Colleges and maintenance firms want to look into pump rooms, barns and cable spaces without sending a person in. Our dealers ask for a small battery-powered tracked robot with two manipulator arms and a sensor head that can keep turning one way. Over a wireless link the operator drives up, looks, measures distance and heat, presses a vibration probe on a machine, and picks up loose parts. Floors are dry and indoors, with door sills. One person lifts the robot out of a car. Students will open it, so the battery and main electronics must come out with hand tools. One switch on the robot must cut every drive.

It must take the dealers' 12.6 V, 3 A charger (5.5 x 2.1 mm plug) and their 38 mm vibration discs.

We are a small sheet-metal and turning shop. Our press brake folds a U only if its legs are at most 1.25 times its width. Special tooling may cost €6,000 in all.

| Target | Value |
|---|---|
| Volume | 100 a year |
| Works cost / list price | €3,000 / €7,500 |
| Width over the tracks | at most 460 mm |
| Height to the head's top, aerial aside | at most 500 mm |
| Camera above the floor, looking level | at least 300 mm |
| Mass | at most 10 kg |
| Lift, each arm at its best reach | 1.5 kg |
| Reach at floor level, ahead of the tracks | at least 300 mm |
| Width of object gripped | at least 35 mm |
| Speed on the level | at least 0.2 m/s |
| Floor slope, with loaded arms | 3° |
| Sill to cross and drop from | 20 mm |
| Running time at 15 W average | 6 h |

The designer's answer:

**What the loads add up to**

I budget 8 kg for the robot. With 1.5 kg in each claw the tracks carry 11 kg, or 108 N. The hard cases are a stretched arm, a 20 mm drop, and tipping forward over the front road wheels.

**Climbing a sill without a long footing**

An idler down at floor level would lengthen the footing, but a track of 29 mm outer radius meets a 20 mm sill at about 72°. I raise idler and sprocket to 58.5 mm, so the front run rises at about 40°. The price is a footing of only 153 mm, the span of the four road wheels a side.

Rigid wheels would leave the robot standing on one pair as it crosses a sill. Each wheel therefore hangs on a 3 mm stainless crank with a 13 N/mm spring. It meets its polyurethane bump stop at 47 N, so one pair carries 94 N against the empty robot's 78 N. A 20 mm drop is estimated to put 230 N on each of four wheels; the crank should yield at about 310 N.

Turning on the spot scrubs the tracks: 0.6 x 108 N x 153 mm / 4 = 2.5 N m, or 6.7 N a side over the 368 mm gauge. With 5.4 N of rolling drag at a 24 mm radius, each sprocket needs 0.29 N m. A 37 mm gearmotor gives 0.7 N m rated and 2.2 N m at stall.

**Six joints that the price allows**

Three transverse joints would set the hand's distance, height and pitch. A fourth lets the arm bend over the track and still choose how the hand approaches. With turn and roll that makes six joints and a claw, fourteen drives for the two arms. Geared drives with brakes, at perhaps €250 each, would cost €3,500, more than the whole robot may. Hobby servos cost far less, but have no brakes.

Stretched out, the load sits 379 mm from the shoulder: 14.7 N x 0.379 m = 5.6 N m. The arm's own weight brings the four transverse joints to about 6.7, 5.3, 3.8 and 2.7 N m, against stall torques of 7.8, 5.9, 4.4 and 4.4. That is a lift of seconds, since rated torque is a third of stall. With the hand hanging 200 mm ahead of the turning axis, the load asks only 14.7 x 0.081 = 1.2 N m of the shoulder, which is rated at 2.6; the arm's own weight adds at most 6.7 - 5.6 = 1.1.

The turn joint carries no weight in torque on the level. On a 3° slope it needs 9.9 x sin 3° = 0.5 N m of its rated 1.45. A flanged bearing opposite its horn shares the tilting load. Roll has the same servo; a load 50 mm off centre asks 0.74 N m.

The transverse joints use double-shaft servos, so each 2 mm aluminium fork is held on both sides. Both arms stand on a 4 mm folded base. An arm stretched sideways bends its 60 mm wing with 9.9 N m, or 65 MPa beside a 3.2 mm hole.

**A grip that does not squeeze parts out**

A finger on a plain pivot, gripping 57 mm out, would stand 18° askew on a 35 mm object. At a friction of 0.3 anything beyond 17° slips. Each finger therefore rides on a 28.5 mm crank and a guide link, which keep it parallel. Gear teeth on the cranks let one servo drive both. Near closing, each finger presses with 1.45 / (2 x 0.0285 x cos 14°) = 26 N. Two fingers then hold 15.7 N, just above the load. The trade asks for about twice the load, since a dropped part can hurt a hand or foot. The jaws need 2 mm rubber facings, and a test must show that they hold 29 N.

**A head that never unwinds**

A coiled lead would end the turning after a few revolutions. I use a twelve-wire slip ring under a hollow steel shaft, so the motor must stand beside it and drive through a 44:28 spur pair. That gives 0.45 N m rated. On the slope the head asks less than 0.1 N m. The shaft runs in two 6801 bearings in a turned collar.

Tilted back 45°, the head's centre lies 85 mm behind the tilt axis. Taking the whole 0.95 kg of head, neck and lamp there gives 0.79 N m, against 0.8 rated. The neck as one U would have legs 1.5 times its width, beyond our brake, so it is two angles. The deepest U left, the turn bracket, has 70 / 60 = 1.17, within the 1.25 allowed.

**Hull, boxes and what 100 a year buys**

The tracks run outside a 317 x 310 mm deck frame of 10 mm 6061 plate, cut open for mass and thick enough to take threads in its edges. Folded 3 mm side plates hang below it.

Brackets are 5052 sheet, laser cut and folded, because a changed bracket then costs no tool. Box and head shells are 1 mm powder-coated steel. The control box's side panels, the battery case and the lamp housing are printed in nylon powder, which gives lugs and snap seats without a mould. Shafts, bushes and the pan gears are turned, and those gears' teeth hobbed; the claw's coarser teeth are laser cut with their cranks. The tooling money goes into a cluster punch for the deck's mesh and one rubber mould, for the front box over the pan drive. EPDM yields if an arm swings into it, and strips over its own beads.

Servos, gearmotors, tracks, bearings, optics, computer and regulators are bought.

**Power and leads**

Six 18650 cells hold 78 Wh, 5.2 h at 15 W. Nine in 3S3P hold 9 x 3.7 x 3.5 = 117 Wh and suit the 12.6 V charger. The panel switch carries only 3 A, so it works a relay that cuts all drives. Each arm has its own 7.4 V, 25 A regulator.

Servo leads run in braided sleeve along the inner sides of the arms. They hang in a free loop before the deck, for the turn joint, and enter the control box by a slot.

**Building and opening it**

Each side plate is built up with motor, cranks, wheels and sprocket, its track is pinned closed round them, and the whole is screwed to the deck. Control box, mast, arm roots, arms, battery and head follow. Four screws in the cradle at its root release a whole arm, once its leads are unplugged and their ties cut. The battery lifts off its hook and loop tape. Four screws free the control box's cover and side panels; with the leads unplugged, one more lets the control module slide out.

**Check against the brief**

- Volume: no process needs a larger batch; the shop hours for 100 a year have to be worked out.
- Cost and price: not costed. Hobby servos, folded sheet and printed nylon serve them, but parts and hours must be priced before release.
- Tooling: not costed; there is one mould, and a cluster punch for the mesh under the deck. Both need quotes, to be held against the €6,000.
- Width: met, 410 mm.
- Height: met, about 420 mm level and 440 mm with the head tipped forward.
- Camera: met, 360 mm.
- Mass: 8 kg by estimate without the latches, to be weighed. Up to the 10 kg allowed, one person can lift it.
- Lift: torque met at 200 mm ahead of the turning axis; grip short of twice the load with bare jaws, and to be tested with the rubber facings.
- Floor reach: met, about 340 mm, with light objects.
- Grip width: met, 41 mm at the tips, or 37 mm between the facings.
- Speed: 0.24 m/s calculated with both claws loaded, to be tested.
- Slope: to be tested; by estimate it holds only within the load limits below.
- Sill and drop: to be tested.
- Running time: 7.8 h at 15 W from the nominal capacity. For 6 h the latches' solenoids must add less than 117 / 6 - 15 = 4.5 W, since work ends at 9.9 V and cells age; how much less is to be worked out.
- Endless turning, switch, charger (5.5 x 2.1 mm socket, 5 A fuse), disc (38 mm, on the left hand) and hand-tool access: met.
- Wireless link, view, distance and heat: wireless computer, camera, 40 m rangefinder and thermal array are drawn; the link's range indoors is to be tested.

The short footing is the main weakness. On a 3° slope I estimate 1.5 kg in one claw to 370 mm ahead of the turning axis, but in both claws only to 200 mm. The controller must enforce this. Without power the arms sag, so they must be parked before switching off. A blown fuse or an emergency leaves no time for that, so each transverse joint needs a spring-loaded latch that a solenoid holds open and that also releases by hand, to free a caught arm or finger, and each claw a closing spring. Their strength, current, mass and price have to be worked out, and the load limits again with that mass. The track drives have no seals, which confines the robot to dry floors.

The model that follows has neither the surer grip nor arms that hold without power. Both must be built in and tested before we release the robot.

design.py (build123d, millimetres) builds the pieces and their assembly, and ends with product, the parts list, where each made piece names the folder of its shop programs. Its other words: bodies: what moves as one, the first standing still; joins: how the copies of a body hold; joints: a tree, each at 0 in the pose drawn; stops: copies that meet at the end of a range; loops: pins that close a linkage; couples: gears, screws, belts and cables; rolls: how it runs on the floor; springs: their two ends; cables: drawn only; order: each copy with the way it comes from, and how far; show: about six seconds of the product at work; along: threaded on before the wire is fixed; carries: the load of its use; yearly: how many are made in a year; spec: the ratings, loads, sizes and flows of such a product; drives: what moves each axis; tools: tool points with their payload. Part 1 of 5:

FILE: design.py
"""Kenji-X1: a tracked inspection robot with two six-axis arms and a sensor head on a pan and tilt mast.

x runs forward, y to the robot's left, z up.
"""

import math
from contextlib import contextmanager

from build123d import *


RIGHT, LEFT = -1, 1
SIDES = {"right": RIGHT, "left": LEFT}
SHEET, SKIN = 2, 1  # aluminium brackets and plates; steel shells
BEND = 2  # inside radius of a bend; thicker plate is bent to its own thickness
CLEAR = {2: 2.2, 2.5: 2.7, 3: 3.2, 4: 4.3}  # ISO 273 fine clearance holes
PITCH = {2: 0.4, 2.5: 0.45, 3: 0.5, 4: 0.7, 5: 0.8}
PILOT = {2.2: 1.7, 2.9: 2.3}  # for thread-forming screws in nylon
INSERT_D, INSERT_L = 4, 6  # M3 heat-set insert
LEAD_IN = 0.4  # chamfer at the mouth of a bore
FORK_FIT = 0.1  # a side, between a U bracket and the servo that it slides over; its screws draw the legs in
CLINCH_HOLE = 4.2  # M3 self-clinching nuts and standoffs

# Running gear
TRACK_Y, TRACK_W, TRACK_LINKS, TRACK_PITCH, TRACK_SAG = 184, 42, 62, 10.75, 4
SHOE_IN, SHOE_OUT, KNUCKLE_R, HORN_H = 3, 4, 2.9, 5  # from the pin line
WHEEL_D, WHEEL_T, WHEEL_GAP, WHEEL_SCREW_R, WHEEL_BORE = 42, 5, 17, 9.7, 7.8
WHEEL_BEARING, WHEEL_PHASES = (4, 9, 4), (60, 78, 95, 55, 88)  # two 684 bearings a wheel
WHEEL_FLOAT = 0.6  # the outer bearing is pressed in, by both its rings, until it meets the tube: this far short of its shoulder
WHEEL_Z = SHOE_OUT + SHOE_IN + WHEEL_D / 2
WHEEL_IN, WHEEL_OUT = TRACK_Y - WHEEL_GAP / 2 - WHEEL_T, TRACK_Y + WHEEL_GAP / 2 + WHEEL_T
SPROCKET_X, END_Z, IDLER_SLOT_X = -124.5, 58.5, 124
SPROCKET_TEETH, SPROCKET_T, SPROCKET_TIP_R, SPROCKET_SCREW_R = 14, 2.5, 26, 12.5
SPROCKET_MARK = (17.5, 0)  # radius and angle of the small hole by which a pair's teeth are lined up
SPROCKET_R = TRACK_PITCH / 2 / math.sin(math.pi / SPROCKET_TEETH)
PIVOT_XS, PIVOT_Z, PIVOT_D = [-94 + 51 * k for k in range(4)], 41.5, 6
SWING_Y, SWING_TRAVEL, SWING_PLAY = 160, 12, 0.2
SWING_T = 3  # it yields at 310 N on the wheel
SWING_KNEE, SWING_SLOPE, SWING_EDGE_L = (7.5, 9), -42, 36  # the arm's upper edge, which meets the bump rubber
SWING_AXLE, SWING_POST, SPRING_ANCHOR = (25, WHEEL_Z - PIVOT_Z), (-3.5, 19), (35, 29)  # from the pivot
POST_D, POST_L, ANCHOR_L, POST_FIT, POST_HEAD = 6, 10, 6.5, 4, 5.6  # riveted flush
POST_GROOVE = (3.6, 2.75, 4.25)  # for the spring's hook: diameter, from, to
SLOT_PLAY, SLOT_TRAVEL = 0.25, 20  # the arm's post runs in a slot in the side plate; one end is the droop stop, the other is never reached
# Behind each road wheel a polyurethane bush on a riveted post is the bump stop. A drop of 20 mm puts 125 N on each of eight wheels, or 230 N on four
BUMP_D, BUMP_L, BUMP_ALONG = 14, 7, 24  # it touches this far along the arm's edge
STOP_FLANGE_D, STOP_FLANGE_L, STOP_STEM, STOP_BARB, STOP_BARB_L = 9, 5, 5, 6, 1.2
# 13 N/mm: a wheel bears 11 N as drawn and 47 N as it meets the bump stop, so one pair carries the robot over a sill. The free length is taken inside the hooks
SPRING_D, SPRING_WIRE, SPRING_COILS, SPRING_FREE, SPRING_END = 6.5, 1.3, 16, 42.3, POST_D / 2 + 0.25
SPRING_L = math.dist(SWING_POST, SPRING_ANCHOR) - 2 * SPRING_END  # what lies between the posts, just clear of their rims
SPRING_HOOKS = 2 * SPRING_END + POST_GROOVE[0]  # what the two hooks add, to the far sides of their grooves
MOTOR_D, MOTOR_L, MOTOR_SCREW_R, MOTOR_SHAFT, MOTOR_PLUG = 37, 65, 15.5, 6, (13, 4.5, 17.5, 25)  # 37 mm gear motor face; its plug's width, depth and radii
MOTOR_OFFSET = 7  # the shaft of a 37D gearbox lies this far off its middle; the gearboxes lie behind the sprockets' axis
MOTOR_FLAT = 0.5  # on the gear motors' shafts
HUB_Y, HUB_D, HUB_FLANGE_D, HUB_FLANGE_T, HUB_SPIGOT, HUB_BORE_L, HUB_SET_Z = 158, 14, 32, 3, 10, 14.5, 5
HUB_SEAT = TRACK_Y - WHEEL_GAP / 2 - SPROCKET_T - HUB_Y
HUB_L, HUB_TAP_L = HUB_SEAT + SPROCKET_T + WHEEL_GAP, 10

# Hull and deck
HULL_Y, HULL_FLANGE, HULL_X0, HULL_X1 = 153, 22, -96.5, 85
HULL_T = 3  # a blocked track bends the idler's tongue with 5.2 N m, 92 MPa
DECK_Z, DECK_T, DECK_X0, DECK_X1, DECK_Y = 110, 10, -184, 105, 155
DECK_HORN_X, DECK_HORN_W, WINDOW_X0, WINDOW_X1, WINDOW_Y = -212, 14, -161, 82, 132
HORN_TAP_XS, HORN_TAP_Y = (DECK_HORN_X + 6, DECK_HORN_X + 14), DECK_Y - DECK_HORN_W / 2
BAR_Y, BAR_W, DECK_SCREW_Y = 37, 14, 143
DECK_SCREW_XS, HULL_SCREW_XS = (-133, -43, 67), (-86, 12)
BUMPER_Y, BUMPER_DEPTH, DECK_SIDE_HOLE = 143, 12, (92, 5)
MESH_T, MESH_X0, MESH_X1, MESH_HOLE, MESH_PITCH, MESH_ROW = 1, -170, 95, 2.5, 4.5, 3.9
MESH_Z = DECK_Z - DECK_T - MESH_T
MESH_COUNT = (52, 22)
MESH_FIELDS = [(WINDOW_X0 + 5, y) for y in (-WINDOW_Y + 3, BAR_Y + BAR_W / 2 + 3)]
RISER = 15  # standoffs under both boxes
FLOOR_Z = DECK_Z + RISER

# Control box and battery
BOX_X, BOX_Y, BOX_L, BOX_W, BOX_H = -105, -10, 162, 201, 75  # outside of the cover
BOX_COVER_H, BOX_SCREW_IN, BOX_FOOT_X = 42, 7, 66
BOX_SCREW_H = {-1: 40, 1: 62}  # rear and front; the front pair lies above the arms' roots, where a driver reaches it
BOX_FEET = [(x, y - BOX_Y) for x in (-BOX_FOOT_X, BOX_FOOT_X) for y in (-BAR_Y, BAR_Y)]
PANEL_T, PANEL_RIM, LUG = 2.5, 2, 13
PLUG_YS, PLUG_H, PLUG_THREAD = (-52, -22, 8), 19, 12  # GX12 sockets
SWITCH_AT, SWITCH_SCREW = (39, -3), 11
SOCKET_ATS, SOCKET_THREAD, USB_AT = ((-28, 15), (2, 13)), 16, (57, -11)  # GX16 sockets
LEAD_SLOT, BATTERY_SLOT = ((-53, 14), 28, 18), ((41, -21), 24, 9.5)
PANEL_MARKS = [(-19, -27), (49, -27)]
XT60_W, XT60_H, XT60_SOCKET_L, XT60_MATE, XT60_GRIP = 15.6, 8.2, 18, 7, 14  # the battery's plug stands out of the slot by its grip
SHELF_T, SHELF_L = 3, 12  # behind the slot, the arms' leads are tied to a shelf
MODULE_L, MODULE_W, MODULE_SCREW = 118, 196, (-65, -82)
MOTION_L, MOTION_W, MOTION_AT, MOTION_POST, BOARD_T = 110, 144, (0, -31), 10, 1.6
MOTION_MIDDLE = (0, 5)  # of its outline
MOTION_HOLES = [(-50, -60), (18, -60), (-50, 2), (50, 2), (-50, 72), (50, 72)]
MOTION_PLUGS = {"battery": (BATTERY_SLOT[0][0], MOTION_MIDDLE[1] - MOTION_W / 2 - 2), "switch": (7, -61), "right motor": (-48, -48), "left motor": (-48, -29), "encoders": (-49, -13), "pan": (-30, 2), "mast": (0, 13), "probe": (-10, 4),
                "right feed": (42, 13), "left feed": (-42, 13), "right rail": (42, 28), "left rail": (-42, 28)}
FUSE_AT, FUSE_PEG, XT60_PINS, XT60_PITCH, XT60_PIN = (35, -38), 2.4, 16.85, 7.2, 2.7  # the battery socket's pins lie behind its mouth
INLET_AT = (MOTION_PLUGS["battery"][0], MOTION_PLUGS["battery"][1] + XT60_PINS)
MOTION_BORES = [(FUSE_PEG, [FUSE_AT]), (XT60_PIN, [(INLET_AT[0] + s * XT60_PITCH / 2, INLET_AT[1]) for s in (-1, 1)])]
SERVO_HEADERS = {hand: [(s * (7 + 13 * k), y) for y, count in ((70, 3), (49.5, 4)) for k in range(count)] for hand, s in (("right", 1), ("left", -1))}
REGULATOR_L, REGULATOR_W, REGULATOR_ATS, REGULATOR_HOLES = 56, 42, {"right": (29, 69), "left": (-29, 69)}, [(-23, 0), (23, 0)]
PAD_L, PAD_W, PAD_T = 120, 190, 2
BATTERY_X, BATTERY_Y, BATTERY_L, BATTERY_W, BATTERY_H, BATTERY_WALL = -103, -60, 146, 92, 51, 2.2
BATTERY_Z = FLOOR_Z + BOX_H + 2 * PAD_T
BATTERY_SCREWS = [(x, y) for x in (-66.5, 66.5) for y in (-39.5, 39.5)]
BATTERY_LEAD, GROMMET = (-14, 17), (22, 9)
CHARGE_AT, CHARGE_THREAD, CHARGE_SUNK = (10, 37), 8, 2  # 5.5 x 2.1 socket, sunk in the lid's front end
CHARGE_FUSE_AT, CHARGE_FUSE_SCREW, CHARGE_FUSE_BOSS = (61, -16), 12, 6  # the charge branch's fuse hangs in the lid, over the protection board
FUSE_HOLDER_L, FUSE_HOLDER_W, FUSE_HOLDER_H, FUSE_EAR_T = 16, 10, 12, 1.5
VENT_W, VENT_PITCH, VENT_ROWS = 2.6, 5, ((-59, 5), (25.5, 8))
CELL_D, CELL_L, CELL_PITCH, HOLDER_T, STRIP_T = 18.4, 65, 20.4, 8, 0.5  # 18650 cells
PACK_X, PACK_L, PACK_H = -8, 104, BATTERY_H - 2 * BATTERY_WALL
CELLS = [(k * CELL_PITCH / 2, (k % 2 - 0.5) * CELL_PITCH * math.sin(math.pi / 3)) for k in range(-4, 5)]
GUARD_X, GUARD_HOLES, GUARD_POST = 57, [(0, -18), (0, 26)], 9

# Front box, and in it the pan drive: gear motor, spur pair, two bearings and a slip ring
FRONT_X, FRONT_L, FRONT_W, FRONT_H, FRONT_WALL = 40.5, 123, 96, 92, 3
FRONT_SCREWS, ACCESS_D = [(x, y) for x in (26, 88) for y in (-41, 41)], 7  # driven from below, through the deck
FRONT_LEAD, FRONT_LEAD_D = (5, 55), 20  # the GX16 plugs pass it
FRONT_INSERT = (3, 5, 7, 8)  # blind, moulded in: thread, diameter, depth, length
PAN_X, PAN_ANGLE = 7, -25
PILLARS = [(x, y) for x in (-8, 62) for y in (-BAR_Y, BAR_Y)]
MAST_BASE_T = 4  # an arm stretched out with 1.5 kg bends its wing with 9.9 N m, 62 MPa
PILLAR_LOW, PILLAR_HIGH, PILLAR_STUD, PAN_PLATE_T = 60, 15, 8, 3
PILLAR_D, PILLAR_SEAT, PILLAR_SPIGOT_L, PILOT_PLAY, THICK_WASHER = 9, 6, 2.5, 0.04, 1.6  # spigots in reamed holes hold both plates and the collar in line
MAST_Z = FLOOR_Z + MAST_BASE_T
MOTOR_PLATE_Z = MAST_Z + PILLAR_LOW
PAN_PLATE_Z = MOTOR_PLATE_Z + PAN_PLATE_T + PILLAR_HIGH
PAN_MODULE, PAN_TEETH, PINION_TEETH, GEAR_W, GEAR_Z = 1, 44, 28, 6, 198
PAN_CENTRES = PAN_MODULE * (PAN_TEETH + PINION_TEETH) / 2
GEAR_HUB, PINION_HUB, GEAR_SET, PINION_SET = (22, 5.5), (11, 5.5), -2.5, -2.5
PAN_MOTOR_SHAFT, PAN_MOTOR_SCREW, PAN_MOTOR_BOSS, PAN_MOTOR_L = 4, 8.5, 7, 64  # 25 mm gearmotor face
INDEX_R, INDEX_ANGLE, INDEX_SCREW_R, INDEX_T, MAGNET = 16.5, 120, 28, 3, (4, 2)  # the gear's magnet lies over a Hall switch when the head looks ahead
MAGNET_SEAT, DRILL_POINT = MAGNET[0] + 0.1, 0.3  # a 118 degree point is 0.3 diameters long
PAN_BEARING = (12, 21, 5)  # 6801
COLLAR_D, COLLAR_H, COLLAR_SPIGOT, COLLAR_BORE, COLLAR_SCREW_R, COLLAR_TIES = 38, 48, 26, 19, 16, (28, 36)
COLLAR_TOP, COLLAR_TAP_L = PAN_PLATE_Z + COLLAR_H, 8
SHAFT_TAIL, SHAFT_BORE, SHAFT_NECK, SHAFT_FLANGE, SHAFT_SCREW_R = 62, 9, (14.8, 6), (26, 3), 10
SHAFT_SLOT, SHAFT_SILL = 6, 1  # open to the top; twelve wires of 1.2 lie in it three abreast
FLAT_Z, FLAT_W, FLAT_DEPTH = GEAR_Z + GEAR_SET - COLLAR_TOP, 8, 0.3  # under the gear's set screw; the shaft is of steel, for its wall is thin there
NECK_PLUG = (-42, -20, 6, 6)  # from and to along the neck, half width, depth
SLIP_SCREW_R, SLIP_ROTOR, SLIP_ROTOR_L, SLIP_WIRE = 17.5, 7.8, 10, 1.2  # 22 mm capsule slip ring; a soft sleeve turns its rotor
ROTOR_SLEEVE = (7.5, 9.25, 6)  # its bore as bought, its outside as stretched over the rotor, its length

# Neck and head, from the pan axis
TILT_X, TILT_Z, NECK_W = -57, 277, 28
TILT_BASE_T = 3  # 43 N sideways on the head, which tips the robot, gives 99 MPa in it
BUFFER_R, BUFFER_D, BUFFER_L, NECK_TAIL = 12.8, 5, 3.4, 17.5  # without power the head leans back until these meet the tilt bracket
TILT_FOOT_Z = COLLAR_TOP + SHAFT_NECK[1] + SHAFT_FLANGE[1]
NECK_SCREWS = [(x, y) for x in (-8, 8) for y in (-13, 13)]
LAMP_D, LAMP_L, LAMP_X, LAMP_Z = 25, 30, 10, 291
LAMP_ROWS = [(-38, 36, 268, 297, 8), (-22, 46, 266, 303, 12), (-4, 46, 265, 307, 17), (16, 43, 265, 307, 19), (36, 41, 265, 306, 19)]  # x, width, bottom, top, corner
HEAD_X, HEAD_Z, HEAD_L, HEAD_W, HEAD_H, HEAD_SEAM = -75, 339, 116, 140, 80, 39
HEAD_PANEL_T, HEAD_SCREW_XS, HEAD_SCREW_LOW, HEAD_SCREW_HIGH, HEAD_SPARE_X = 3, (-51, 48), 30, 47, 25
HEAD_FEET, HEAD_LEAD, HEAD_GROMMET = [(-35, -50), (-35, 50)], (-13, 57), 14
SKYLIGHT_AT, SKYLIGHT_D = (5, -45), 12  # over the light sensor
AIR_SLOTS = [(0, y) for y in (-53, -57, -61)]  # in the floor, for the air sensor
FACE_SCREWS = [(-60, -9), (60, -9)]  # across and up from the middle of the face
LIDAR_AT, LIDAR_LENS, LIDAR_L = (-37, 12), 12.5, 38
LIDAR_SCREWS = [(y, z) for y in (-13.7, 13.7) for z in (-16, 16)]
RANGER_AT, RANGER_SCREW, CAMERA_AT, THERMAL_AT = (6, -14), 18.5, (-37, -19), (-2, -28)
RANGER_PLUG, RANGER_LEAD = (8, -9, 9.5), (14, -32)  # its lead leaves below it and loops into the face
FACE_WINDOWS = [(LIDAR_AT, 14, 8), (RANGER_LEAD, 9, 5), (THERMAL_AT, 11, 6)]  # to pass each sensor's plug
COMPUTER_AT, COMPUTER_POST = (20, 4), 16
COMPUTER_HOLES = [(y, z) for y in (-29, 29) for z in (-24.5, 24.5)]  # 58 x 49 single-board computer
SENSOR_L, SENSOR_W, SENSOR_AT, SENSOR_POST = 76, 96, (-8, 0), 8  # outline and fixing
SENSOR_HOLES = [(x, y) for x in (-33, 33) for y in (-42, 42)]
SENSOR_PLUGS = {"mast": (-5, 28), "rangefinder": (14, -33), "ranger": (14, -20), "thermal": (22, -2), "computer": (16, 22)}
ANTENNA_AT, ANTENNA_OUT, ANTENNA_H, ANTENNA_LEAN, ANTENNA_THREAD = (-33, 21), 26, 188, 1.5, 6.35  # RP-SMA, 1/4-36

# Servos: standard 40 x 20 case, ear holes 48 x 10, disc horn with four holes on a 14 circle
SERVO_X0, SERVO_X1, SERVO_W, SERVO_H, EAR_Z, EAR_T, HORN_Z, HORN_D, HORN_R = -10, 30, 20, 37, 27, 2.5, 45, 20, 7
EAR_HOLES = [(x, y) for x in (-14, 34) for y in (-5, 5)]
JOINT_BACK, JOINT_CHEEK, JOINT_SPAN = 30.5, 20, 24  # double-shaft servo, from its axis and middle
ROUND_LEG_SCREWS, SQUARE_LEG_SCREWS = [(21.5, -7), (21.5, 7), (28.5, 0)], [(x, z) for x in (15, 28) for z in (-7, 7)]
BIG_BACK, BIG_L, BIG_W, BIG_CHEEK, BIG_SPAN, BIG_DISC, BIG_DISC_R = 52, 65, 30, 24, 27.5, 32, 12.5  # 65 x 30 x 48 servo
BIG_LEG_SCREWS = [(48.5, -11.5), (48.5, 11.5)]
PILOT_RING, BIG_PILOT_RING, RING_PLAY = 7, 12, 0.2  # under the centre screws, they centre the forks on the discs

# Arms
ARM_X, ARM_Y, ARM_Z = 18, 100, 142
CRADLE_BASE, CRADLE_X0, CRADLE_X1, CRADLE_TOP, CRADLE_TAB, EAR_HOLE = 6, -19, 39, 35, 8.5, 3.4
CRADLE_WALL = SERVO_W / 2 + 0.2 + SHEET  # under load the servo's side bears on the wall, which spares the tabs
CRADLE_SCREWS = [(x, z) for x in (-15, 35) for z in (3, 15)]  # beside the servo: four screws take off a whole arm
TURN_REACH, TURN_SPAN, TURN_W, TURN_SPACER, TURN_BEARING = 57, 28, 26, 4, (4, 13, 5)  # F624 flanged bearing, 490 N static; a stretched arm with 1.5 kg asks 165 N
SHOULDER_BACK, BIG_BRACKET_W, BIG_FORK_REACH = 62, 34, 39.5
BRACKET_W, FORK_REACH, SHORT_REACH, WEB_HOLE = 22, 29.5, 40, 8
WEB_SCREWS, FORK_SCREWS = [(-10, 0), (10, 0)], [(-16, 0), (16, 0)]  # the forks' lie near the legs, to spare their wider webs
ROOT_SCREWS = [(y, z) for y in (-7, 7) for z in (-13, 13)]
ROLL_OFFSET = (SERVO_X0 + SERVO_X1) / 2
ARM_POSE = {  # turn, shoulder, elbow, second elbow, wrist, roll, claw
    "right": (-16, 19, 77, -13, -102, 0, 21),
    "left": (17, 111, -7, -56, -44, 180, 31),
}
# Folded far back within these ranges, an arm can reach the head, the battery or its own root: the controller must keep it off them.
ARM_RANGE = {"shoulder": (-55, 125), "elbow": (-70, 110), "second elbow": (-90, 90), "wrist": (-110, 70)}
TURN_RANGE, ROLL_RANGE, TILT_RANGE = (-12, 130), (-90, 90), (-28, 45)  # the turn ends at the front box and the leads, the tilt at the lamp
DISC_SCREWS = {"right": ((90, 0, 270), (90, 270), (90, 270)), "left": ((0, 90, 180, 270),) * 3}

LEAD_D, LEAD_PITCH, BUNDLE_Y, FORK_TIE, FOREARM_TIE, TIE_W, TIE_T = 4, 4.2, 31.5, 22, 46.5, 2.5, 0.8  # servo leads in braided sleeve
ROOT_TIE, ROOT_TIE_W, ROOT_TIE_DROP = (28, 64), 18, 17  # under the mast base's wings, close to the turning axes
BOOT_D, BOOT_BORE, BOOT_R, BOOT_ANGLE = 8.5, 4.8, 30, 40

# Claw
CLAW_PLATE_Y, CLAW_POST, CLAW_GEAR_X, CLAW_CENTRES, CLAW_MODULE, CLAW_TEETH = 13, 8, 21, 28.1, 2, 14
POST_SHIM = 0.5  # under the servo's posts; picked from 0.1 to 1 so that the driven crank lies level with the idle one
CRANK, GUIDE_AT, CLAW_RANGE = 28.5, (13.5, -10.5), (14, 75)  # the tips meet at 14
CLAW_PIN, PIN_HEAD, PIN_THREAD, PIN_SHORT, PIN_LONG = 4, (6, 2), 7, 2.5, 4.5  # shoulder screws in reamed eyes
CLAW_SHIM, CLAW_GAP = 0.2, 0.2  # under each link a thrust shim and a gap; every pivot has 0.3 or more of end play for the sheet's tolerance
JAW_HEEL, JAW_TIP, JAW_NOTCH, JAW_PITCH, JAW_NOTCHES = (14, -19.5), (44, -21), 3.4, 4.7, 6
GUIDE_H = CLAW_SHIM + CLAW_GAP  # layers, from the claw plate's face
FINGER_H, BACK_H = GUIDE_H + SHEET + CLAW_GAP, GUIDE_H - CLAW_GAP - SHEET
CRANK_H = FINGER_H + SHEET + CLAW_SHIM + CLAW_GAP
CLAW_SERVO_Y = CLAW_PLATE_Y + SHEET + POST_SHIM + CLAW_POST + EAR_Z + EAR_T  # its bottom; the horn's face meets the crank
RIB_SCREW, CLAW_BEARING, CUP_D, CUP_FIT, CUP_HEAD, CUP_T = (22, -12), (3, 10, 4), 21, 14, 15.4, 3  # 623 bearing, in a cup that is staked flush
PROBE_L, PROBE_D, PROBE_CERAMIC, PROBE_HUB, PROBE_SOCKET, PROBE_SEAT = 66, 38, 28, 9, 6, 6.3


def polar(radius, angle, centre=(0, 0)):
    return (centre[0] + radius * math.cos(math.radians(angle)), centre[1] + radius * math.sin(math.radians(angle)))


def ring_of(radius, count, start=0):
    return [polar(radius, start + 360 * k / count) for k in range(count)]


def swung(spot, angle):
    return polar(math.hypot(*spot), math.degrees(math.atan2(spot[1], spot[0])) + angle)


def both_sides(xs, y):
    return [(x, s * y) for x in xs for s in (RIGHT, LEFT)]


def moved(points, by):
    return [(x + by[0], y + by[1]) for x, y in points]


POST_R, POST_ANGLE = math.hypot(*SWING_POST), math.degrees(math.atan2(SWING_POST[1], SWING_POST[0]))
STOP_AT = polar(BUMP_D / 2, SWING_SLOPE + SWING_TRAVEL + 90, polar(BUMP_ALONG, SWING_SLOPE + SWING_TRAVEL, swung(SWING_KNEE, SWING_TRAVEL)))  # from the pivot
MOTOR_HOLES = ring_of(MOTOR_SCREW_R, 6, 90)
MOTOR_SCREWS = MOTOR_HOLES[1:3] + MOTOR_HOLES[4:]
HORN_HOLES = ring_of(HORN_R, 4)
BIG_DISC_SCREWS = [polar(BIG_DISC_R, a) for a in (-90, -45, 0, 45, 90)]
COLLAR_SCREWS, SLIP_SCREWS = ring_of(COLLAR_SCREW_R, 3, 60), ring_of(SLIP_SCREW_R, 3, 60)
SHAFT_SCREWS = [polar(SHAFT_SCREW_R, a) for a in (-90, 0, 90)]
FUSE_SCREWS = both_sides([0], CHARGE_FUSE_SCREW)
MODULE_POSTS = moved(MOTION_HOLES, MOTION_AT) + [spot for at in REGULATOR_ATS.values() for spot in moved(REGULATOR_HOLES, at)]


def track_line(idler_x):
    """The pin line as close points, anticlockwise from the top of the sprocket."""
    corner, wrap = 12, (WHEEL_D / 2 + SHOE_IN) / math.cos(math.pi / SPROCKET_TEETH)
    first, last = PIVOT_XS[0] + SWING_AXLE[0], PIVOT_XS[-1] + SWING_AXLE[0]
    wheels = [(SPROCKET_X, END_Z, SPROCKET_R), (first - 9, SHOE_OUT + corner, corner), (last + 8, SHOE_OUT + corner, corner), (idler_x, END_Z, wrap)]
    leaves = [math.degrees(math.atan2(b[1] - a[1], b[0] - a[0]) - math.acos((a[2] - b[2]) / math.dist(a[:2], b[:2]))) for a, b in zip(wheels, wheels[1:] + wheels[:1])]
    line = []
    for wheel, start, end in zip(wheels, leaves[-1:] + leaves, leaves):
        line += [polar(wheel[2], start + (end - start) % 360 * k / 90, wheel) for k in range(91)]
    (x0, z0), (x1, z1) = line[-1], line[0]
    return line + [(x0 + (x1 - x0) * k / 100, z0 + (z1 - z0) * k / 100 - TRACK_SAG * math.sin(math.pi * k / 100) ** 2) for k in range(1, 100)]


def track_pins(idler_x):
    """One pin more than there are links, a pitch apart along the line."""
    line = track_line(idler_x) * 2
    pins, here, k = [line[0]], line[0], 1
    while len(pins) <= TRACK_LINKS:
        if math.dist(pins[-1], line[k]) < TRACK_PITCH:
            here, k = line[k], k + 1
            continue
        start, run = complex(*here) - complex(*pins[-1]), complex(*line[k]) - complex(*here)
        half = (start / run).real
        spot = complex(*here) + run * (math.sqrt(half ** 2 + (TRACK_PITCH ** 2 - abs(start) ** 2) / abs(run) ** 2) - half)
        here = (spot.real, spot.imag)
        pins.append(here)
    return pins


IDLER_X = IDLER_SLOT_X
for _ in range(8):  # the idler is set in its slot until the track closes
    IDLER_X += (SPROCKET_X - track_pins(IDLER_X)[-1][0]) / 2
TRACK_PINS = track_pins(IDLER_X)
SPROCKET_PHASE = math.degrees(math.atan2(TRACK_PINS[2][1] - END_Z, TRACK_PINS[2][0] - SPROCKET_X))

# Half sections of the turned pieces: (radius, z)
BEARING_PRESS, PLUG_GRIP = 0.01, 0.03
WHEEL_SEAT, PAN_SEAT, TURN_SEAT, CLAW_SEAT = (round(bearing[1] - BEARING_PRESS, 2) for bearing in (WHEEL_BEARING, PAN_BEARING, TURN_BEARING, CLAW_BEARING))
HUB_OUTSIDE = [(HUB_D / 2 - 0.5, 0), (HUB_D / 2, 0.5), (HUB_D / 2, HUB_SEAT - HUB_FLANGE_T), (HUB_FLANGE_D / 2, HUB_SEAT - HUB_FLANGE_T),
               (HUB_FLANGE_D / 2, HUB_SEAT), (HUB_SPIGOT / 2, HUB_SEAT), (HUB_SPIGOT / 2, HUB_L - 0.5), (HUB_SPIGOT / 2 - 0.5, HUB_L)]
POST_OUTSIDE, ANCHOR_OUTSIDE, STOP_OUTSIDE = ([(POST_HEAD / 2, -t), (POST_FIT / 2, (POST_HEAD - POST_FIT) / 2 - t), (POST_FIT / 2, 0), (d / 2, 0), (d / 2, length)]
                                              for t, d, length in ((SWING_T, POST_D, POST_L), (HULL_T, POST_D, ANCHOR_L), (HULL_T, STOP_FLANGE_D, STOP_FLANGE_L)))
STOP_NECK = STOP_FLANGE_L + BUMP_L
STOP_OUTSIDE += [(STOP_STEM / 2, STOP_FLANGE_L), (STOP_STEM / 2, STOP_NECK), (STOP_BARB / 2, STOP_NECK), (STOP_BARB / 2, STOP_NECK + 0.3), (STOP_STEM / 2 - 0.1, STOP_NECK + STOP_BARB_L)]
POST_BLANK, ANCHOR_BLANK, STOP_BLANK = ([(POST_FIT / 2 - 0.025, post[0][1] - 0.4), (POST_FIT / 2 - 0.025, 0), *post[3:]] for post in (POST_OUTSIDE, ANCHOR_OUTSIDE, STOP_OUTSIDE))
BUSH_SEAT = SWING_Y - HULL_Y
BUSH_OUTSIDE = [(5, 0), (5, BUSH_SEAT), (PIVOT_D / 2 - 0.025, BUSH_SEAT), (PIVOT_D / 2 - 0.025, BUSH_SEAT + SWING_T), (PIVOT_D / 2 - 0.225, BUSH_SEAT + SWING_T + SWING_PLAY)]
AXLE_BORE = 4.1
SLEEVE_L, IDLER_SLEEVE_L, TUBE_L = WHEEL_IN - SWING_Y - SWING_T, WHEEL_IN - HULL_Y, WHEEL_OUT - WHEEL_IN - 2 * WHEEL_BEARING[2] + WHEEL_FLOAT
SLEEVE_OUTSIDE, IDLER_SLEEVE_OUTSIDE = ([(r, 0), (r, length + 2 - r), (3, length - 1), (3, length)] for r, length in ((5, SLEEVE_L), (7, IDLER_SLEEVE_L)))
TUBE_OUTSIDE = [(3, 0), (3, TUBE_L)]
COLLAR_PILOT_R, PILLAR_PILOT_R = (COLLAR_SPIGOT - PILOT_PLAY) / 2, (PILLAR_SEAT - PILOT_PLAY) / 2
PILLAR_END = [(PILLAR_PILOT_R - 0.3, -PILLAR_SPIGOT_L), (PILLAR_PILOT_R, 0.3 - PILLAR_SPIGOT_L), (PILLAR_PILOT_R, 0), (PILLAR_D / 2, 0)]
PILLAR_OUTSIDE = PILLAR_END + [(r, PILLAR_HIGH - z) for r, z in PILLAR_END[::-1]]
COLLAR_OUTSIDE = [(COLLAR_PILOT_R - 0.5, 0), (COLLAR_PILOT_R, 0.5), (COLLAR_PILOT_R, PAN_PLATE_T), (COLLAR_D / 2, PAN_PLATE_T), (COLLAR_D / 2, COLLAR_H - 0.5), (COLLAR_D / 2 - 0.5, COLLAR_H)]
COLLAR_SEAT = [(PAN_SEAT / 2 + 0.4, 0), (PAN_SEAT / 2, 0.4), (PAN_SEAT / 2, PAN_BEARING[2]), (COLLAR_BORE / 2, PAN_BEARING[2])]
SHAFT_OUTSIDE = [(PAN_BEARING[0] / 2 - 0.5, -SHAFT_TAIL), (PAN_BEARING[0] / 2, -SHAFT_TAIL + 0.5), (PAN_BEARING[0] / 2, 0), (SHAFT_NECK[0] / 2, 0), (SHAFT_NECK[0] / 2, SHAFT_NECK[1]),
                 (SHAFT_FLANGE[0] / 2, SHAFT_NECK[1]), (SHAFT_FLANGE[0] / 2, SHAFT_NECK[1] + SHAFT_FLANGE[1])]
GEAR_R, PINION_R, GEAR_NOSE = PAN_MODULE * (PAN_TEETH / 2 + 1), PAN_MODULE * (PINION_TEETH / 2 + 1), PAN_PLATE_Z - GEAR_Z
GEAR_OUTSIDE = [(GEAR_HUB[0] / 2, -GEAR_HUB[1]), (GEAR_HUB[0] / 2, 0), (GEAR_R, 0), (GEAR_R, GEAR_W), (SHAFT_NECK[0] / 2, GEAR_W), (SHAFT_NECK[0] / 2, GEAR_NOSE)]
PINION_OUTSIDE = [(PINION_HUB[0] / 2, -PINION_HUB[1]), (PINION_HUB[0] / 2, 0), (PINION_R, 0), (PINION_R, GEAR_W)]
GEAR_BACKLASH, GEAR_BORE = 0.1, PAN_BEARING[0] + 0.02
PAN_SPACER_OUTSIDE, PAN_SPACER_BORE = [(7.25, 0), (7.25, COLLAR_H - 2 * PAN_BEARING[2])], PAN_BEARING[0] + 0.2
CUP_OUTSIDE = [(CUP_HEAD / 2, -SHEET), (CUP_FIT / 2, (CUP_HEAD - CUP_FIT) / 2 - SHEET), (CUP_FIT / 2, 0), (CUP_D / 2, 0), (CUP_D / 2, CUP_T - 1), (CUP_D / 2 - 1, CUP_T)]
CUP_BLANK = [(CUP_FIT / 2 - 0.025, -SHEET - 0.15), (CUP_FIT / 2 - 0.025, 0), *CUP_OUTSIDE[3:]]
CUP_INSIDE = [(4.3, CUP_T - CLAW_BEARING[2]), (CLAW_SEAT / 2, CUP_T - CLAW_BEARING[2]), (CLAW_SEAT / 2, CUP_T - 0.3), (CLAW_SEAT / 2 + 0.3, CUP_T)]
JAW_SPACER_OUTSIDE = [(3, 0), (3, SHEET + 2 * CLAW_GAP)]


# Features that many pieces share. Each works in the builder that is open.

def outline(*corners, mode=Mode.ADD):
    """A polygon; a third number rounds that corner."""
    with BuildSketch() as shape:
        Polygon(*[c[:2] for c in corners], align=None)
        for c in corners:
            if len(c) > 2:
                fillet(shape.vertices().sort_by_distance((c[0], c[1], 0))[0], c[2])
    add(shape.sketch, mode=mode)


def holes(d, places=((0, 0),)):
    with Locations(*places):
        Circle(d / 2, mode=Mode.SUBTRACT)


def folded(t, *corners):
    """The section of a sheet whose outside follows the corners, turning left by right angles."""
    ways = [(complex(*b) - complex(*a)) / math.dist(a, b) * 1j * t for a, b in zip(corners, corners[1:])]
    inside = [complex(*c) + before + after for c, before, after in zip(corners, [0] + ways, ways + [0])]
    ends, radius = (0, len(corners) - 1), max(BEND, t)
    outline(*[c if k in ends else (*c, radius + t) for k, c in enumerate(corners)],
            *[(c.real, c.imag) if k in ends else (c.real, c.imag, radius) for k, c in enumerate(inside)][::-1])


def rounds(plane, d, places, start, end, mode=Mode.ADD):
    """Cylinders that stand on the plane from start to end."""
    with BuildSketch(plane.offset(start)) as section:
        with Locations(*places):
            Circle(d / 2)
    extrude(section.sketch, end - start, mode=mode)


def drill(plane, d, places, start=-200, end=200):
    rounds(plane, d, places, start, end, Mode.SUBTRACT)


def countersunk(d, mouth, *spots, depth=SHEET):
    with Locations(*spots):
        CounterSinkHole(d / 2, mouth / 2, depth, counter_sink_angle=90)


def block(x0, x1, y0, y1, z0, z1, r=0, mode=Mode.ADD, plane=Plane.XY):
    """A box between the limits, its upright edges rounded by r."""
    with BuildSketch(plane.offset(z0)) as section:
        with Locations(((x0 + x1) / 2, (y0 + y1) / 2)):
            RectangleRounded(abs(x1 - x0), abs(y1 - y0), r) if r else Rectangle(abs(x1 - x0), abs(y1 - y0))
    extrude(section.sketch, z1 - z0, mode=mode)


def turned(*section, mode=Mode.ADD):
    with BuildSketch(Plane.XZ) as half:
        outline(*section)
    revolve(half.sketch, Axis.Z, mode=mode)


def bored(outside, bore):
    turned((bore / 2, outside[0][1]), *outside, (bore / 2, outside[-1][1]))


def lead_in(d, z, inward):
    turned((0, z), (d / 2 + LEAD_IN, z), (d / 2, z + inward * LEAD_IN), (0, z + inward * LEAD_IN), mode=Mode.SUBTRACT)


def hexagon(across, z0, z1, mode=Mode.ADD):
    with BuildSketch(Plane.XY.offset(z0)) as section:
        RegularPolygon(across / 2, 6, major_radius=False)
    extrude(section.sketch, z1 - z0, mode=mode)


def teeth(module, count, angles, backlash):
    """Involute teeth of 20 degrees on their root circle, one at each angle."""
    pitch, root, tip = module * count / 2, module * (count / 2 - 1.25), module * (count / 2 + 1)
    base = pitch * math.cos(math.radians(20))
    roll = lambda r: math.sqrt(max(r / base, 1) ** 2 - 1) - math.acos(min(base / r, 1))
    half = lambda r: math.degrees((math.pi * module / 2 - backlash) / 2 / pitch + roll(pitch) - roll(r))
    foot = max(base, root)
    flank = [foot, (foot + tip) / 2, tip]
    with BuildSketch() as tooth:
        with BuildLine():
            ThreePointArc(*[polar(r, -half(r)) for r in flank])
            ThreePointArc(polar(tip, -half(tip)), (tip, 0), polar(tip, half(tip)))
            ThreePointArc(*[polar(r, half(r)) for r in flank[::-1]])
            Polyline(polar(foot, half(foot)), polar(root - 1, half(foot)), polar(root - 1, -half(foot)), polar(foot, -half(foot)))
        make_face()
    Circle(root)
    with Locations(*[Rot(0, 0, a) for a in angles]):
        add(tooth.sketch)


ORIGIN = [(0, 0)]


# Running gear and hull

def make_side_plate(side):
    """Stands in the robot's own frame."""
    shelf, belly, short = 82, 40, math.degrees(SLOT_PLAY / POST_R)
    with BuildSketch() as stop:
        with BuildLine() as swing:
            CenterArc((0, 0), POST_R, POST_ANGLE + short, SLOT_TRAVEL - 2 * short)
        SlotArc(swing.edge(), POST_D + 2 * SLOT_PLAY)
    with BuildPart() as plate:
        with BuildSketch(Plane.XZ.offset(HULL_Y - HULL_T)):
            outline((HULL_X0, MESH_Z - 6), (HULL_X0, shelf, 5), (-145, shelf, 4), (-156, 65, 10), (-156, 48, 10), (-140, 35, 10), (-108, 35, 10), (-100, belly),
                    (86, belly, 10), (108, 30, 10), (128, 30, 10), (144, 46, 10), (144, 62, 10), (131, shelf, 4), (HULL_X1, shelf, 5), (HULL_X1, MESH_Z - 6))
            with Locations(*[(x, PIVOT_Z) for x in PIVOT_XS]):
                Circle(8)
                add(stop.sketch, mode=Mode.SUBTRACT)
            holes(CLEAR[4], [(x, PIVOT_Z) for x in PIVOT_XS])
            holes(12.4, [(SPROCKET_X, END_Z)])
            holes(CLEAR[3], moved(MOTOR_SCREWS, (SPROCKET_X - MOTOR_OFFSET, END_Z)))
            holes(5, [(HULL_X0 + 9.5, 77), (HULL_X1 - 9.5, 77), (97.5, 57), (106.5, 57)])
            holes(4, [(97.5, 48), (112, 75)])
            with Locations((IDLER_SLOT_X, END_Z)):
                SlotCenterToCenter(10, CLEAR[4], mode=Mode.SUBTRACT)
        extrude(amount=HULL_T)
        countersunk(POST_FIT, POST_HEAD, *[Pos(x + dx, HULL_T - HULL_Y, PIVOT_Z + dz) * Rot(-90, 0, 0) for x in PIVOT_XS for dx, dz in (SPRING_ANCHOR, STOP_AT)], depth=HULL_T)
        with BuildSketch(Plane.YZ.offset(HULL_X0)):
            folded(HULL_T, (HULL_FLANGE - HULL_Y, MESH_Z), (-HULL_Y, MESH_Z), (-HULL_Y, MESH_Z - 7))
        extrude(amount=HULL_X1 - HULL_X0)
        drill(Plane.XY, CLEAR[3], [(x, -DECK_SCREW_Y) for x in DECK_SCREW_XS[1:] + HULL_SCREW_XS])
        if side == LEFT:
            mirror(about=Plane.XZ, mode=Mode.REPLACE)
    return plate.part


def make_swing_arm(side):
    """Right and left differ only in the face that is countersunk."""
    with BuildPart() as arm:
        with BuildSketch():
            outline((-10, 24.5, 5), (-10, -5.5, 10), (27, -23, 6), (*polar(SWING_EDGE_L, SWING_SLOPE, SWING_KNEE), 5), (*SWING_KNEE, 4), (2, 24.5, 3))
            holes(PIVOT_D)
            holes(CLEAR[4], [SWING_AXLE])
        extrude(amount=SWING_T)
        countersunk(POST_FIT, POST_HEAD, Pos(*SWING_POST, SWING_T) if side == RIGHT else Pos(*SWING_POST) * Rot(180, 0, 0), depth=SWING_T)
    return arm.part


def make_spring_post(outside=POST_OUTSIDE):
    with BuildPart() as post:
        turned((0, outside[0][1]), *outside, (0, outside[-1][1]))
        d, start, end = POST_GROOVE
        turned((d / 2, start), (POST_D, start), (POST_D, end), (d / 2, end), mode=Mode.SUBTRACT)
    return post.part


def make_stop_post(outside=STOP_OUTSIDE):
    """The bump rubber is pushed over the barb onto the stem."""
    with BuildPart() as post:
        turned((0, outside[0][1]), *outside, (0, outside[-1][1]))
    return post.part


def make_sleeve(outside, bore=AXLE_BORE):
    with BuildPart() as sleeve:
        bored(outside, bore)
    return sleeve.part


def make_spring():
    return make_sleeve([(SPRING_D / 2, 0), (SPRING_D / 2, SPRING_L)], SPRING_D - 2 * SPRING_WIRE)


def make_wheel_disc():
    """z = 0 is the inner face; the bearing goes in from outside."""
    with BuildSketch() as slot:
        with BuildLine():
            ThreePointArc(polar(15.2, 99), polar(15.9, 70), polar(15.7, 44))
            ThreePointArc(polar(15.7, 44), polar(13.2, 33), polar(10.9, 45))
            ThreePointArc(polar(10.9, 45), polar(11.9, 72), polar(14, 98))
            ThreePointArc(polar(14, 98), polar(14.6, 100.5), polar(15.2, 99))
        make_face()
    with BuildPart() as disc:
        with BuildSketch():
            Circle(WHEEL_D / 2)
            with PolarLocations(0, 3, -3):
                add(slot.sketch, mode=Mode.SUBTRACT)
            holes(CLEAR[3], ring_of(WHEEL_SCREW_R, 3))
            holes(WHEEL_BORE)
        extrude(amount=WHEEL_T)
        drill(Plane.XY, WHEEL_SEAT, ORIGIN, WHEEL_T - WHEEL_BEARING[2], WHEEL_T)
        lead_in(WHEEL_SEAT, WHEEL_T, -1)
    return disc.part


def make_sprocket_disc(bore):
    """A tooth gap lies on the x axis."""
    seat, flank = KNUCKLE_R + 0.2, 25
    with BuildSketch() as gap:
        with BuildLine():
            low, high = (polar(seat, s * (90 + flank), (SPROCKET_R, 0)) for s in (-1, 1))
            ThreePointArc(high, (SPROCKET_R - seat, 0), low)
            Polyline(low, polar(5, -flank, low), polar(5, flank, high), high)
        make_face()
    with BuildPart() as disc:
        with BuildSketch():
            Circle(SPROCKET_TIP_R)
            with PolarLocations(0, SPROCKET_TEETH):
                add(gap.sketch, mode=Mode.SUBTRACT)
            for a in (0, 120, 240):
                outline((*polar(13, a + 80), 0.6), (*polar(19, a + 72), 0.6), (*polar(18.5, a + 24), 0.6), mode=Mode.SUBTRACT)
            holes(CLEAR[3], ring_of(SPROCKET_SCREW_R, 3))
            holes(2, [polar(*SPROCKET_MARK)])
            holes(bore)
        extrude(amount=SPROCKET_T)
    return disc.part


def make_sprocket_hub():
    with BuildPart() as hub:
        turned((0, 0), *HUB_OUTSIDE, (0, HUB_L))
        drill(Plane.XY, MOTOR_SHAFT, ORIGIN, 0, HUB_BORE_L)
        drill(Plane.XY, MOTOR_SHAFT - 0.2, ORIGIN, 0, HUB_BORE_L + 0.6)
        lead_in(MOTOR_SHAFT, 0, 1)
        drill(Plane.XY, CLEAR[3], ring_of(SPROCKET_SCREW_R, 3))
        drill(Plane.XY, 4, ORIGIN, HUB_L - HUB_TAP_L, HUB_L)
        drill(Plane.YZ, 4, [(0, HUB_SET_Z)], -HUB_D, 0)
    return hub.part


def make_deck_frame():
    """z = 0 is its underside."""
    side = [(DECK_X1, -DECK_Y, 1), (DECK_HORN_X, -DECK_Y, 1), (DECK_HORN_X, DECK_HORN_W - DECK_Y, 1), (DECK_X0, DECK_HORN_W - DECK_Y, 5)]
    with BuildPart() as frame:
        with BuildSketch():
            outline(*side, *[(x, -y, r) for x, y, r in side[::-1]])
        extrude(amount=DECK_T)
        for y0, y1 in ((-WINDOW_Y, -BAR_Y - BAR_W / 2), (-BAR_Y + BAR_W / 2, BAR_Y - BAR_W / 2), (BAR_Y + BAR_W / 2, WINDOW_Y)):
            block(WINDOW_X0, WINDOW_X1, y0, y1, 0, DECK_T, 3, Mode.SUBTRACT)
        rounds(Plane.XY, ACCESS_D + 6, FRONT_SCREWS[:2], 0, DECK_T)
        drill(Plane.XY, ACCESS_D, FRONT_SCREWS)
        drill(Plane.XY, CLEAR[3], both_sides(DECK_SCREW_XS, DECK_SCREW_Y))
        drill(Plane.XY, 3, both_sides(HULL_SCREW_XS, DECK_SCREW_Y) + both_sides(HORN_TAP_XS, HORN_TAP_Y))
        drill(Plane.XY, CLEAR[3], both_sides([DECK_HORN_X + 21], HORN_TAP_Y))
        drill(Plane.XY, 4, moved(BOX_FEET, (BOX_X, BOX_Y)))
        drill(Plane.XY, CLEAR[4], PILLARS)
        drill(Plane.YZ, 5, [(s * BUMPER_Y, DECK_T / 2) for s in (RIGHT, LEFT)], DECK_X1 - BUMPER_DEPTH, DECK_X1)
        for s in (RIGHT, LEFT):
            drill(Plane.XZ, 3, [(DECK_SIDE_HOLE[0], DECK_T / 2)], s * (DECK_Y - DECK_SIDE_HOLE[1]), s * DECK_Y)
    return frame.part


def make_deck_mesh():
    with BuildSketch() as blank:
        with Locations(((MESH_X0 + MESH_X1) / 2, 0)):
            Rectangle(MESH_X1 - MESH_X0, 2 * HULL_Y)
        holes(CLEAR[3], both_sides(DECK_SCREW_XS + HULL_SCREW_XS, DECK_SCREW_Y))
        holes(CLEAR[4], PILLARS)
        holes(ACCESS_D, FRONT_SCREWS)
    hole = Wire.make_circle(MESH_HOLE / 2)
    field = [hole.moved(Pos(x + (i + j % 2 / 2) * MESH_PITCH, y + j * MESH_ROW)) for x, y in MESH_FIELDS for i in range(MESH_COUNT[0]) for j in range(MESH_COUNT[1])]
    with BuildPart() as mesh:
        extrude(Face(blank.face().outer_wire(), blank.face().inner_wires() + field), MESH_T, dir=(0, 0, 1), clean=False)
    return mesh.part


# Control box and battery

BOX_SCREWS = {end: [(s * (BOX_W / 2 - BOX_SCREW_IN), z) for s in (RIGHT, LEFT)] for end, z in BOX_SCREW_H.items()}


def box_screw_holes():
    for end, spots in BOX_SCREWS.items():
        drill(Plane.YZ, CLEAR[3], spots, 0, end * BOX_L)

def make_box_tray():
    half = BOX_L / 2 - SKIN
    with BuildPart() as tray:
        with BuildSketch(Plane.XZ):
            folded(SKIN, (-half, BOX_SCREW_H[-1] + BOX_SCREW_IN), (-half, 0), (half, 0), (half, BOX_SCREW_H[1] + BOX_SCREW_IN))
        extrude(amount=BOX_W / 2, both=True)
        box_screw_holes()
        drill(Plane.YZ, PLUG_THREAD + 0.2, [(y, PLUG_H) for y in PLUG_YS], -BOX_L, 0)
        drill(Plane.XY, CLEAR[4], BOX_FEET)
        drill(Plane.XY, CLINCH_HOLE, [MODULE_SCREW])
    return tray.part


def make_box_cover():
    half = BOX_L / 2
    with BuildPart() as cover:
        with BuildSketch(Plane.XZ):
            folded(SKIN, (half, BOX_H - BOX_COVER_H), (half, BOX_H), (-half, BOX_H), (-half, BOX_H - BOX_COVER_H))
        extrude(amount=BOX_W / 2, both=True)
        box_screw_holes()
        with BuildSketch(Plane.XY.offset(BOX_H)):
            with Locations((-69, 0)), GridLocations(6, 66, 2, 3):
                SlotOverall(50, 2, 90)
        extrude(amount=-SKIN, mode=Mode.SUBTRACT)
    return cover.part


def box_panel(side):
    """Rim, locating lip and two screw lugs; z = 0 bears on the shells' ends."""
    x, y = BOX_L / 2, BOX_H / 2
    inner = x - 2 * SKIN
    block(-x - 1, x + 1, -y - 1, y + 1, 0, PANEL_T + PANEL_RIM, 5)
    with BuildSketch(Plane.XY.offset(PANEL_T + PANEL_RIM)) as recess:
        RectangleRounded(BOX_L - 4, BOX_H - 4, 3)
    extrude(recess.sketch, -PANEL_RIM, taper=35, mode=Mode.SUBTRACT)
    block(-inner + 0.3, inner - 0.3, -y + 5, y - SKIN - 0.3, -3, 0, 3)
    block(-inner + 2.3, inner - 2.3, -y, y - SKIN - 2.3, -3, 0, 0, Mode.SUBTRACT)
    for s in (-1, 1):
        screw = BOX_SCREW_H[-s * side] - y
        block(s * (inner - 9), s * inner, screw - 5, screw + 5, -LUG, 0)
        block(s * 72, s * 62, -y + SKIN + 0.2, -y + 4, -3, 0)
        drill(Plane.YZ, PILOT[2.9], [(screw, -BOX_SCREW_IN)], 0, s * x)


def slot(at, length, width, r=3):
    block(at[0] - length / 2, at[0] + length / 2, at[1] - width / 2, at[1] + width / 2, -5, 10, r, Mode.SUBTRACT)


def make_switch_panel():
    x, y = SWITCH_AT
    with BuildPart() as panel:
        box_panel(RIGHT)
        for u, v in PANEL_MARKS:
            block(u - 2.5, u + 2.5, v - 2.5, v + 2.5, PANEL_T - 0.5, PANEL_T, 0.8, Mode.SUBTRACT)
        block(x - 6, x + 6, y - 7.5, y + 7.5, -5, 10, 0, Mode.SUBTRACT)
        rounds(Plane.XY, 6, [(x, y - SWITCH_SCREW), (x, y + SWITCH_SCREW)], -4, 0)
        drill(Plane.XY, PILOT[2.2], [(x, y - SWITCH_SCREW), (x, y + SWITCH_SCREW)])
        slot(*BATTERY_SLOT, 2)
    return panel.part


def make_socket_panel():
    x, y = USB_AT
    catch = -BOX_H / 2 + SKIN + SHEET + 0.2
    with BuildPart() as panel:
        box_panel(LEFT)
        slot(*LEAD_SLOT)
        (middle, level), length, width = LEAD_SLOT
        block(middle - length / 2, middle + length / 2, level - width / 2 - SHELF_T, level - width / 2, -SHELF_L, 0)
        drill(Plane.XY, SOCKET_THREAD + 0.3, SOCKET_ATS)
        block(x - 5, x + 5, y - 4, y + 4, -5, 10, 0, Mode.SUBTRACT)
        drill(Plane.XY, 8, [(x + 3, y - 12)])
        block(-30, 30, catch, catch + 3, -9, 0)  # holds down the far end of the control module
    return panel.part


def make_module_plate():
    with BuildPart() as plate:
        with BuildSketch():
            RectangleRounded(MODULE_L, MODULE_W, 4)
            with Locations(MODULE_SCREW):
                RectangleRounded(16, 16, 2)
            holes(CLEAR[3], [MODULE_SCREW])
            holes(CLINCH_HOLE, MODULE_POSTS)
            with Locations(MOTION_AT):
                RectangleRounded(80, 80, 6, mode=Mode.SUBTRACT)
        extrude(amount=SHEET)
    return plate.part


def make_board(length, width, places, large_holes=(), middle=(0, 0)):
    with BuildPart() as board:
        with BuildSketch():
            with Locations(middle):
                Rectangle(length, width)
            holes(CLEAR[3], places)
            for d, spots in large_holes:
                holes(d, spots)
        extrude(amount=BOARD_T)
    return board.part


def battery_shell():
    """Half of the box, open upward, with the ribs that locate the cell holders."""
    x, y, h, wall = BATTERY_L / 2, BATTERY_W / 2, BATTERY_H / 2, BATTERY_WALL
    with BuildPart() as shell:
        block(-x, x, -y, y, 0, h, 4)
        fillet(shell.edges().group_by(Axis.Z)[0], 3)
        chamfer(shell.edges().group_by(Axis.Z)[-1], 0.4)
        block(-x + wall, x - wall, -y + wall, y - wall, wall, h, 2, Mode.SUBTRACT)
        for s in (-1, 1):
            middle = s * (CELL_L - HOLDER_T) / 2
            block(PACK_X - PACK_L / 2 - 2.3, PACK_X + PACK_L / 2 + 2.3, middle - HOLDER_T / 2 - 2.3, middle + HOLDER_T / 2 + 2.3, wall, wall + 3)
            block(PACK_X - PACK_L / 2 - 0.3, PACK_X + PACK_L / 2 + 0.3, middle - HOLDER_T / 2 - 0.3, middle + HOLDER_T / 2 + 0.3, wall, wall + 3, 0, Mode.SUBTRACT)
        rounds(Plane.XY, 9.6, BATTERY_SCREWS, wall, h)
    return shell.part


def make_battery_base():
    h = BATTERY_H / 2
    with BuildPart() as base:
        add(battery_shell())
        drill(Plane.XY, CLEAR[3], BATTERY_SCREWS)
        drill(Plane.XY, 6.2, BATTERY_SCREWS, 0, h - 3)
        rounds(Plane.XY, 7, moved(GUARD_HOLES, (GUARD_X, 0)), BATTERY_WALL, BATTERY_WALL + GUARD_POST)
        drill(Plane.XY, PILOT[2.9], moved(GUARD_HOLES, (GUARD_X, 0)), BATTERY_WALL, h)
        with BuildSketch(Plane.YZ.offset(BATTERY_L / 2)):
            with Locations(BATTERY_LEAD):
                SlotOverall(*GROMMET)
        extrude(amount=-BATTERY_WALL, mode=Mode.SUBTRACT)
    return base.part


def make_battery_lid():
    """Drawn open side up, as it is printed."""
    h = BATTERY_H / 2
    with BuildPart() as lid:
        add(battery_shell())
        drill(Plane.XY, PILOT[2.9], BATTERY_SCREWS, h - 10, h)
        with BuildSketch():
            with Locations(*[(start + k * VENT_PITCH, s * BATTERY_W / 2) for start, count in VENT_ROWS for k in range(count) for s in (-1, 1)]):
                Rectangle(VENT_W, 18)
        extrude(amount=10, mode=Mode.SUBTRACT)
        socket, end = [(-CHARGE_AT[0], BATTERY_H - CHARGE_AT[1])], BATTERY_L / 2
        rounds(Plane.YZ, 16, socket, end - CHARGE_SUNK - BATTERY_WALL, end - 1)
        drill(Plane.YZ, 12, socket, end - CHARGE_SUNK, end)
        drill(Plane.YZ, CHARGE_THREAD + 0.3, socket, end - 10, end)
        bosses = moved(FUSE_SCREWS, (CHARGE_FUSE_AT[0], -CHARGE_FUSE_AT[1]))
        rounds(Plane.XY, 7, bosses, BATTERY_WALL, BATTERY_WALL + CHARGE_FUSE_BOSS)
        drill(Plane.XY, PILOT[2.9], bosses, BATTERY_WALL, h)
    return lid.part


def make_cell_holder():
    with BuildPart() as holder:
        with BuildSketch():
            RectangleRounded(PACK_L, PACK_H, 3)
            holes(CELL_D + 0.2, CELLS)
        extrude(amount=HOLDER_T / 2, both=True)
    return holder.part


# Front box, pan drive, neck and head

def make_mast_base():
    """In the robot's frame, z = 0 at its underside. Its wings carry the arms."""
    wall, top = ARM_Y - CRADLE_WALL, 38
    x0, x1 = ARM_X + CRADLE_X0 - 1, ARM_X + CRADLE_X1 + 1
    with BuildPart() as base:
        block(FRONT_X - FRONT_L / 2 + 1, FRONT_X + FRONT_L / 2 - 1, -FRONT_W / 2 + 1, FRONT_W / 2 - 1, 0, MAST_BASE_T, 9)
        with BuildSketch(Plane.YZ.offset(x0)):
            folded(MAST_BASE_T, (-wall, top), (-wall, 0), (wall, 0), (wall, top))
        extrude(amount=x1 - x0)
        drill(Plane.XY, CLEAR[4], PILLARS)
        drill(Plane.XY, CLEAR[3], FRONT_SCREWS + [spot for s in (-1, 1) for spot in both_sides(ROOT_TIE[:1], ROOT_TIE[1] + s * ROOT_TIE_W / 2)])
        drill(Plane.XY, 26, [(PAN_X + PAN_CENTRES, 0)])
        drill(Plane.XZ, 3, [(ARM_X + x, ARM_Z - TURN_SPAN + HORN_Z - z - FLOOR_Z) for x, z in CRADLE_SCREWS])
    return base.part


def make_front_box():
    """A rubber moulding; x as in the robot, z = 0 at its open rim."""
    x0, x1, y, wall = FRONT_X - FRONT_L / 2, FRONT_X + FRONT_L / 2, FRONT_W / 2, FRONT_WALL
    with BuildPart() as box:
        block(x0, x1, -y, y, 0, FRONT_H, 10)
        fillet(box.edges().group_by(Axis.Z)[-1], 8)
        for z0, z1 in ((2, 9), (42, 45), (48, 54)):
            with BuildPart() as bead:
                block(x0 - 0.8, x1 + 0.8, -y - 0.8, y + 0.8, z0, z1, 10.8)
                fillet(bead.edges().filter_by(Plane.XY), 0.7)
        with BuildPart(mode=Mode.SUBTRACT) as room:
            block(x0 + wall, x1 - wall, -y + wall, y - wall, 0, FRONT_H - wall, 7)
            fillet(room.edges().group_by(Axis.Z)[-1], 4)
        for s in (RIGHT, LEFT):
            with BuildSketch(Plane.XZ.offset(s * y)):
                with Locations((FRONT_X, 64)):
                    SlotOverall(70, 9)
            extrude(amount=-s * 0.8, mode=Mode.SUBTRACT)
            for a, b in ((x0 + 10, 66), (72, x1 - 10)):
                with BuildPart(mode=Mode.SUBTRACT) as field:
                    block(a, b, s * 3, s * (y - 10), FRONT_H - 1, FRONT_H, 4)
                    fillet(field.edges().group_by(Axis.Z)[0], 0.9)
        rounds(Plane.XY, 11, FRONT_SCREWS, 0, FRONT_INSERT[3] + wall)
        drill(Plane.XY, FRONT_INSERT[1], FRONT_SCREWS, 0, FRONT_INSERT[3])
        drill(Plane.XY, COLLAR_D + 1.5, [(PAN_X, 0)], FRONT_H - 10, FRONT_H)
        drill(Plane.XZ, FRONT_LEAD_D, [FRONT_LEAD], -y - 2, -y + wall + 1)
    return box.part


def pan_frame_plate():
    """The outline of both plates of the pan drive, waisted to pass the front box's bosses."""
    (x0, y), x1 = PILLARS[1], PILLARS[2][0]
    side = [(x0 - 7, y + 6, 6), (x0 + 7, y + 6, 6), (x0 + 7, 27, 4), (x1 - 7, 27, 4), (x1 - 7, y + 6, 6), (x1 + 7, y + 6, 6)]
    outline(*side, *[(x, -y, r) for x, y, r in side[::-1]])
    holes(PILLAR_SEAT, PILLARS)


def make_motor_plate():
    with BuildPart() as plate:
        with BuildSketch():
            pan_frame_plate()
            holes(14, [(PAN_X, 0)])
            holes(3, moved(SLIP_SCREWS + [polar(INDEX_SCREW_R, INDEX_ANGLE)], (PAN_X, 0)))
            holes(PAN_MOTOR_BOSS, [(PAN_X + PAN_CENTRES, 0)])
            holes(CLEAR[3], both_sides([PAN_X + PAN_CENTRES], PAN_MOTOR_SCREW))
        extrude(amount=PAN_PLATE_T)
    return plate.part


def make_pan_plate():
    with BuildPart() as plate:
        with BuildSketch():
            pan_frame_plate()
            holes(COLLAR_SPIGOT, [(PAN_X, 0)])
            holes(CLEAR[2.5], moved(COLLAR_SCREWS, (PAN_X, 0)))
        extrude(amount=PAN_PLATE_T)
    return plate.part


def make_collar():
    with BuildPart() as collar:
        turned(*COLLAR_OUTSIDE, *[(r, COLLAR_H - z) for r, z in COLLAR_SEAT], *COLLAR_SEAT[::-1])
        drill(Plane.XY, 2.5, COLLAR_SCREWS, PAN_PLATE_T, PAN_PLATE_T + COLLAR_TAP_L)
    return collar.part
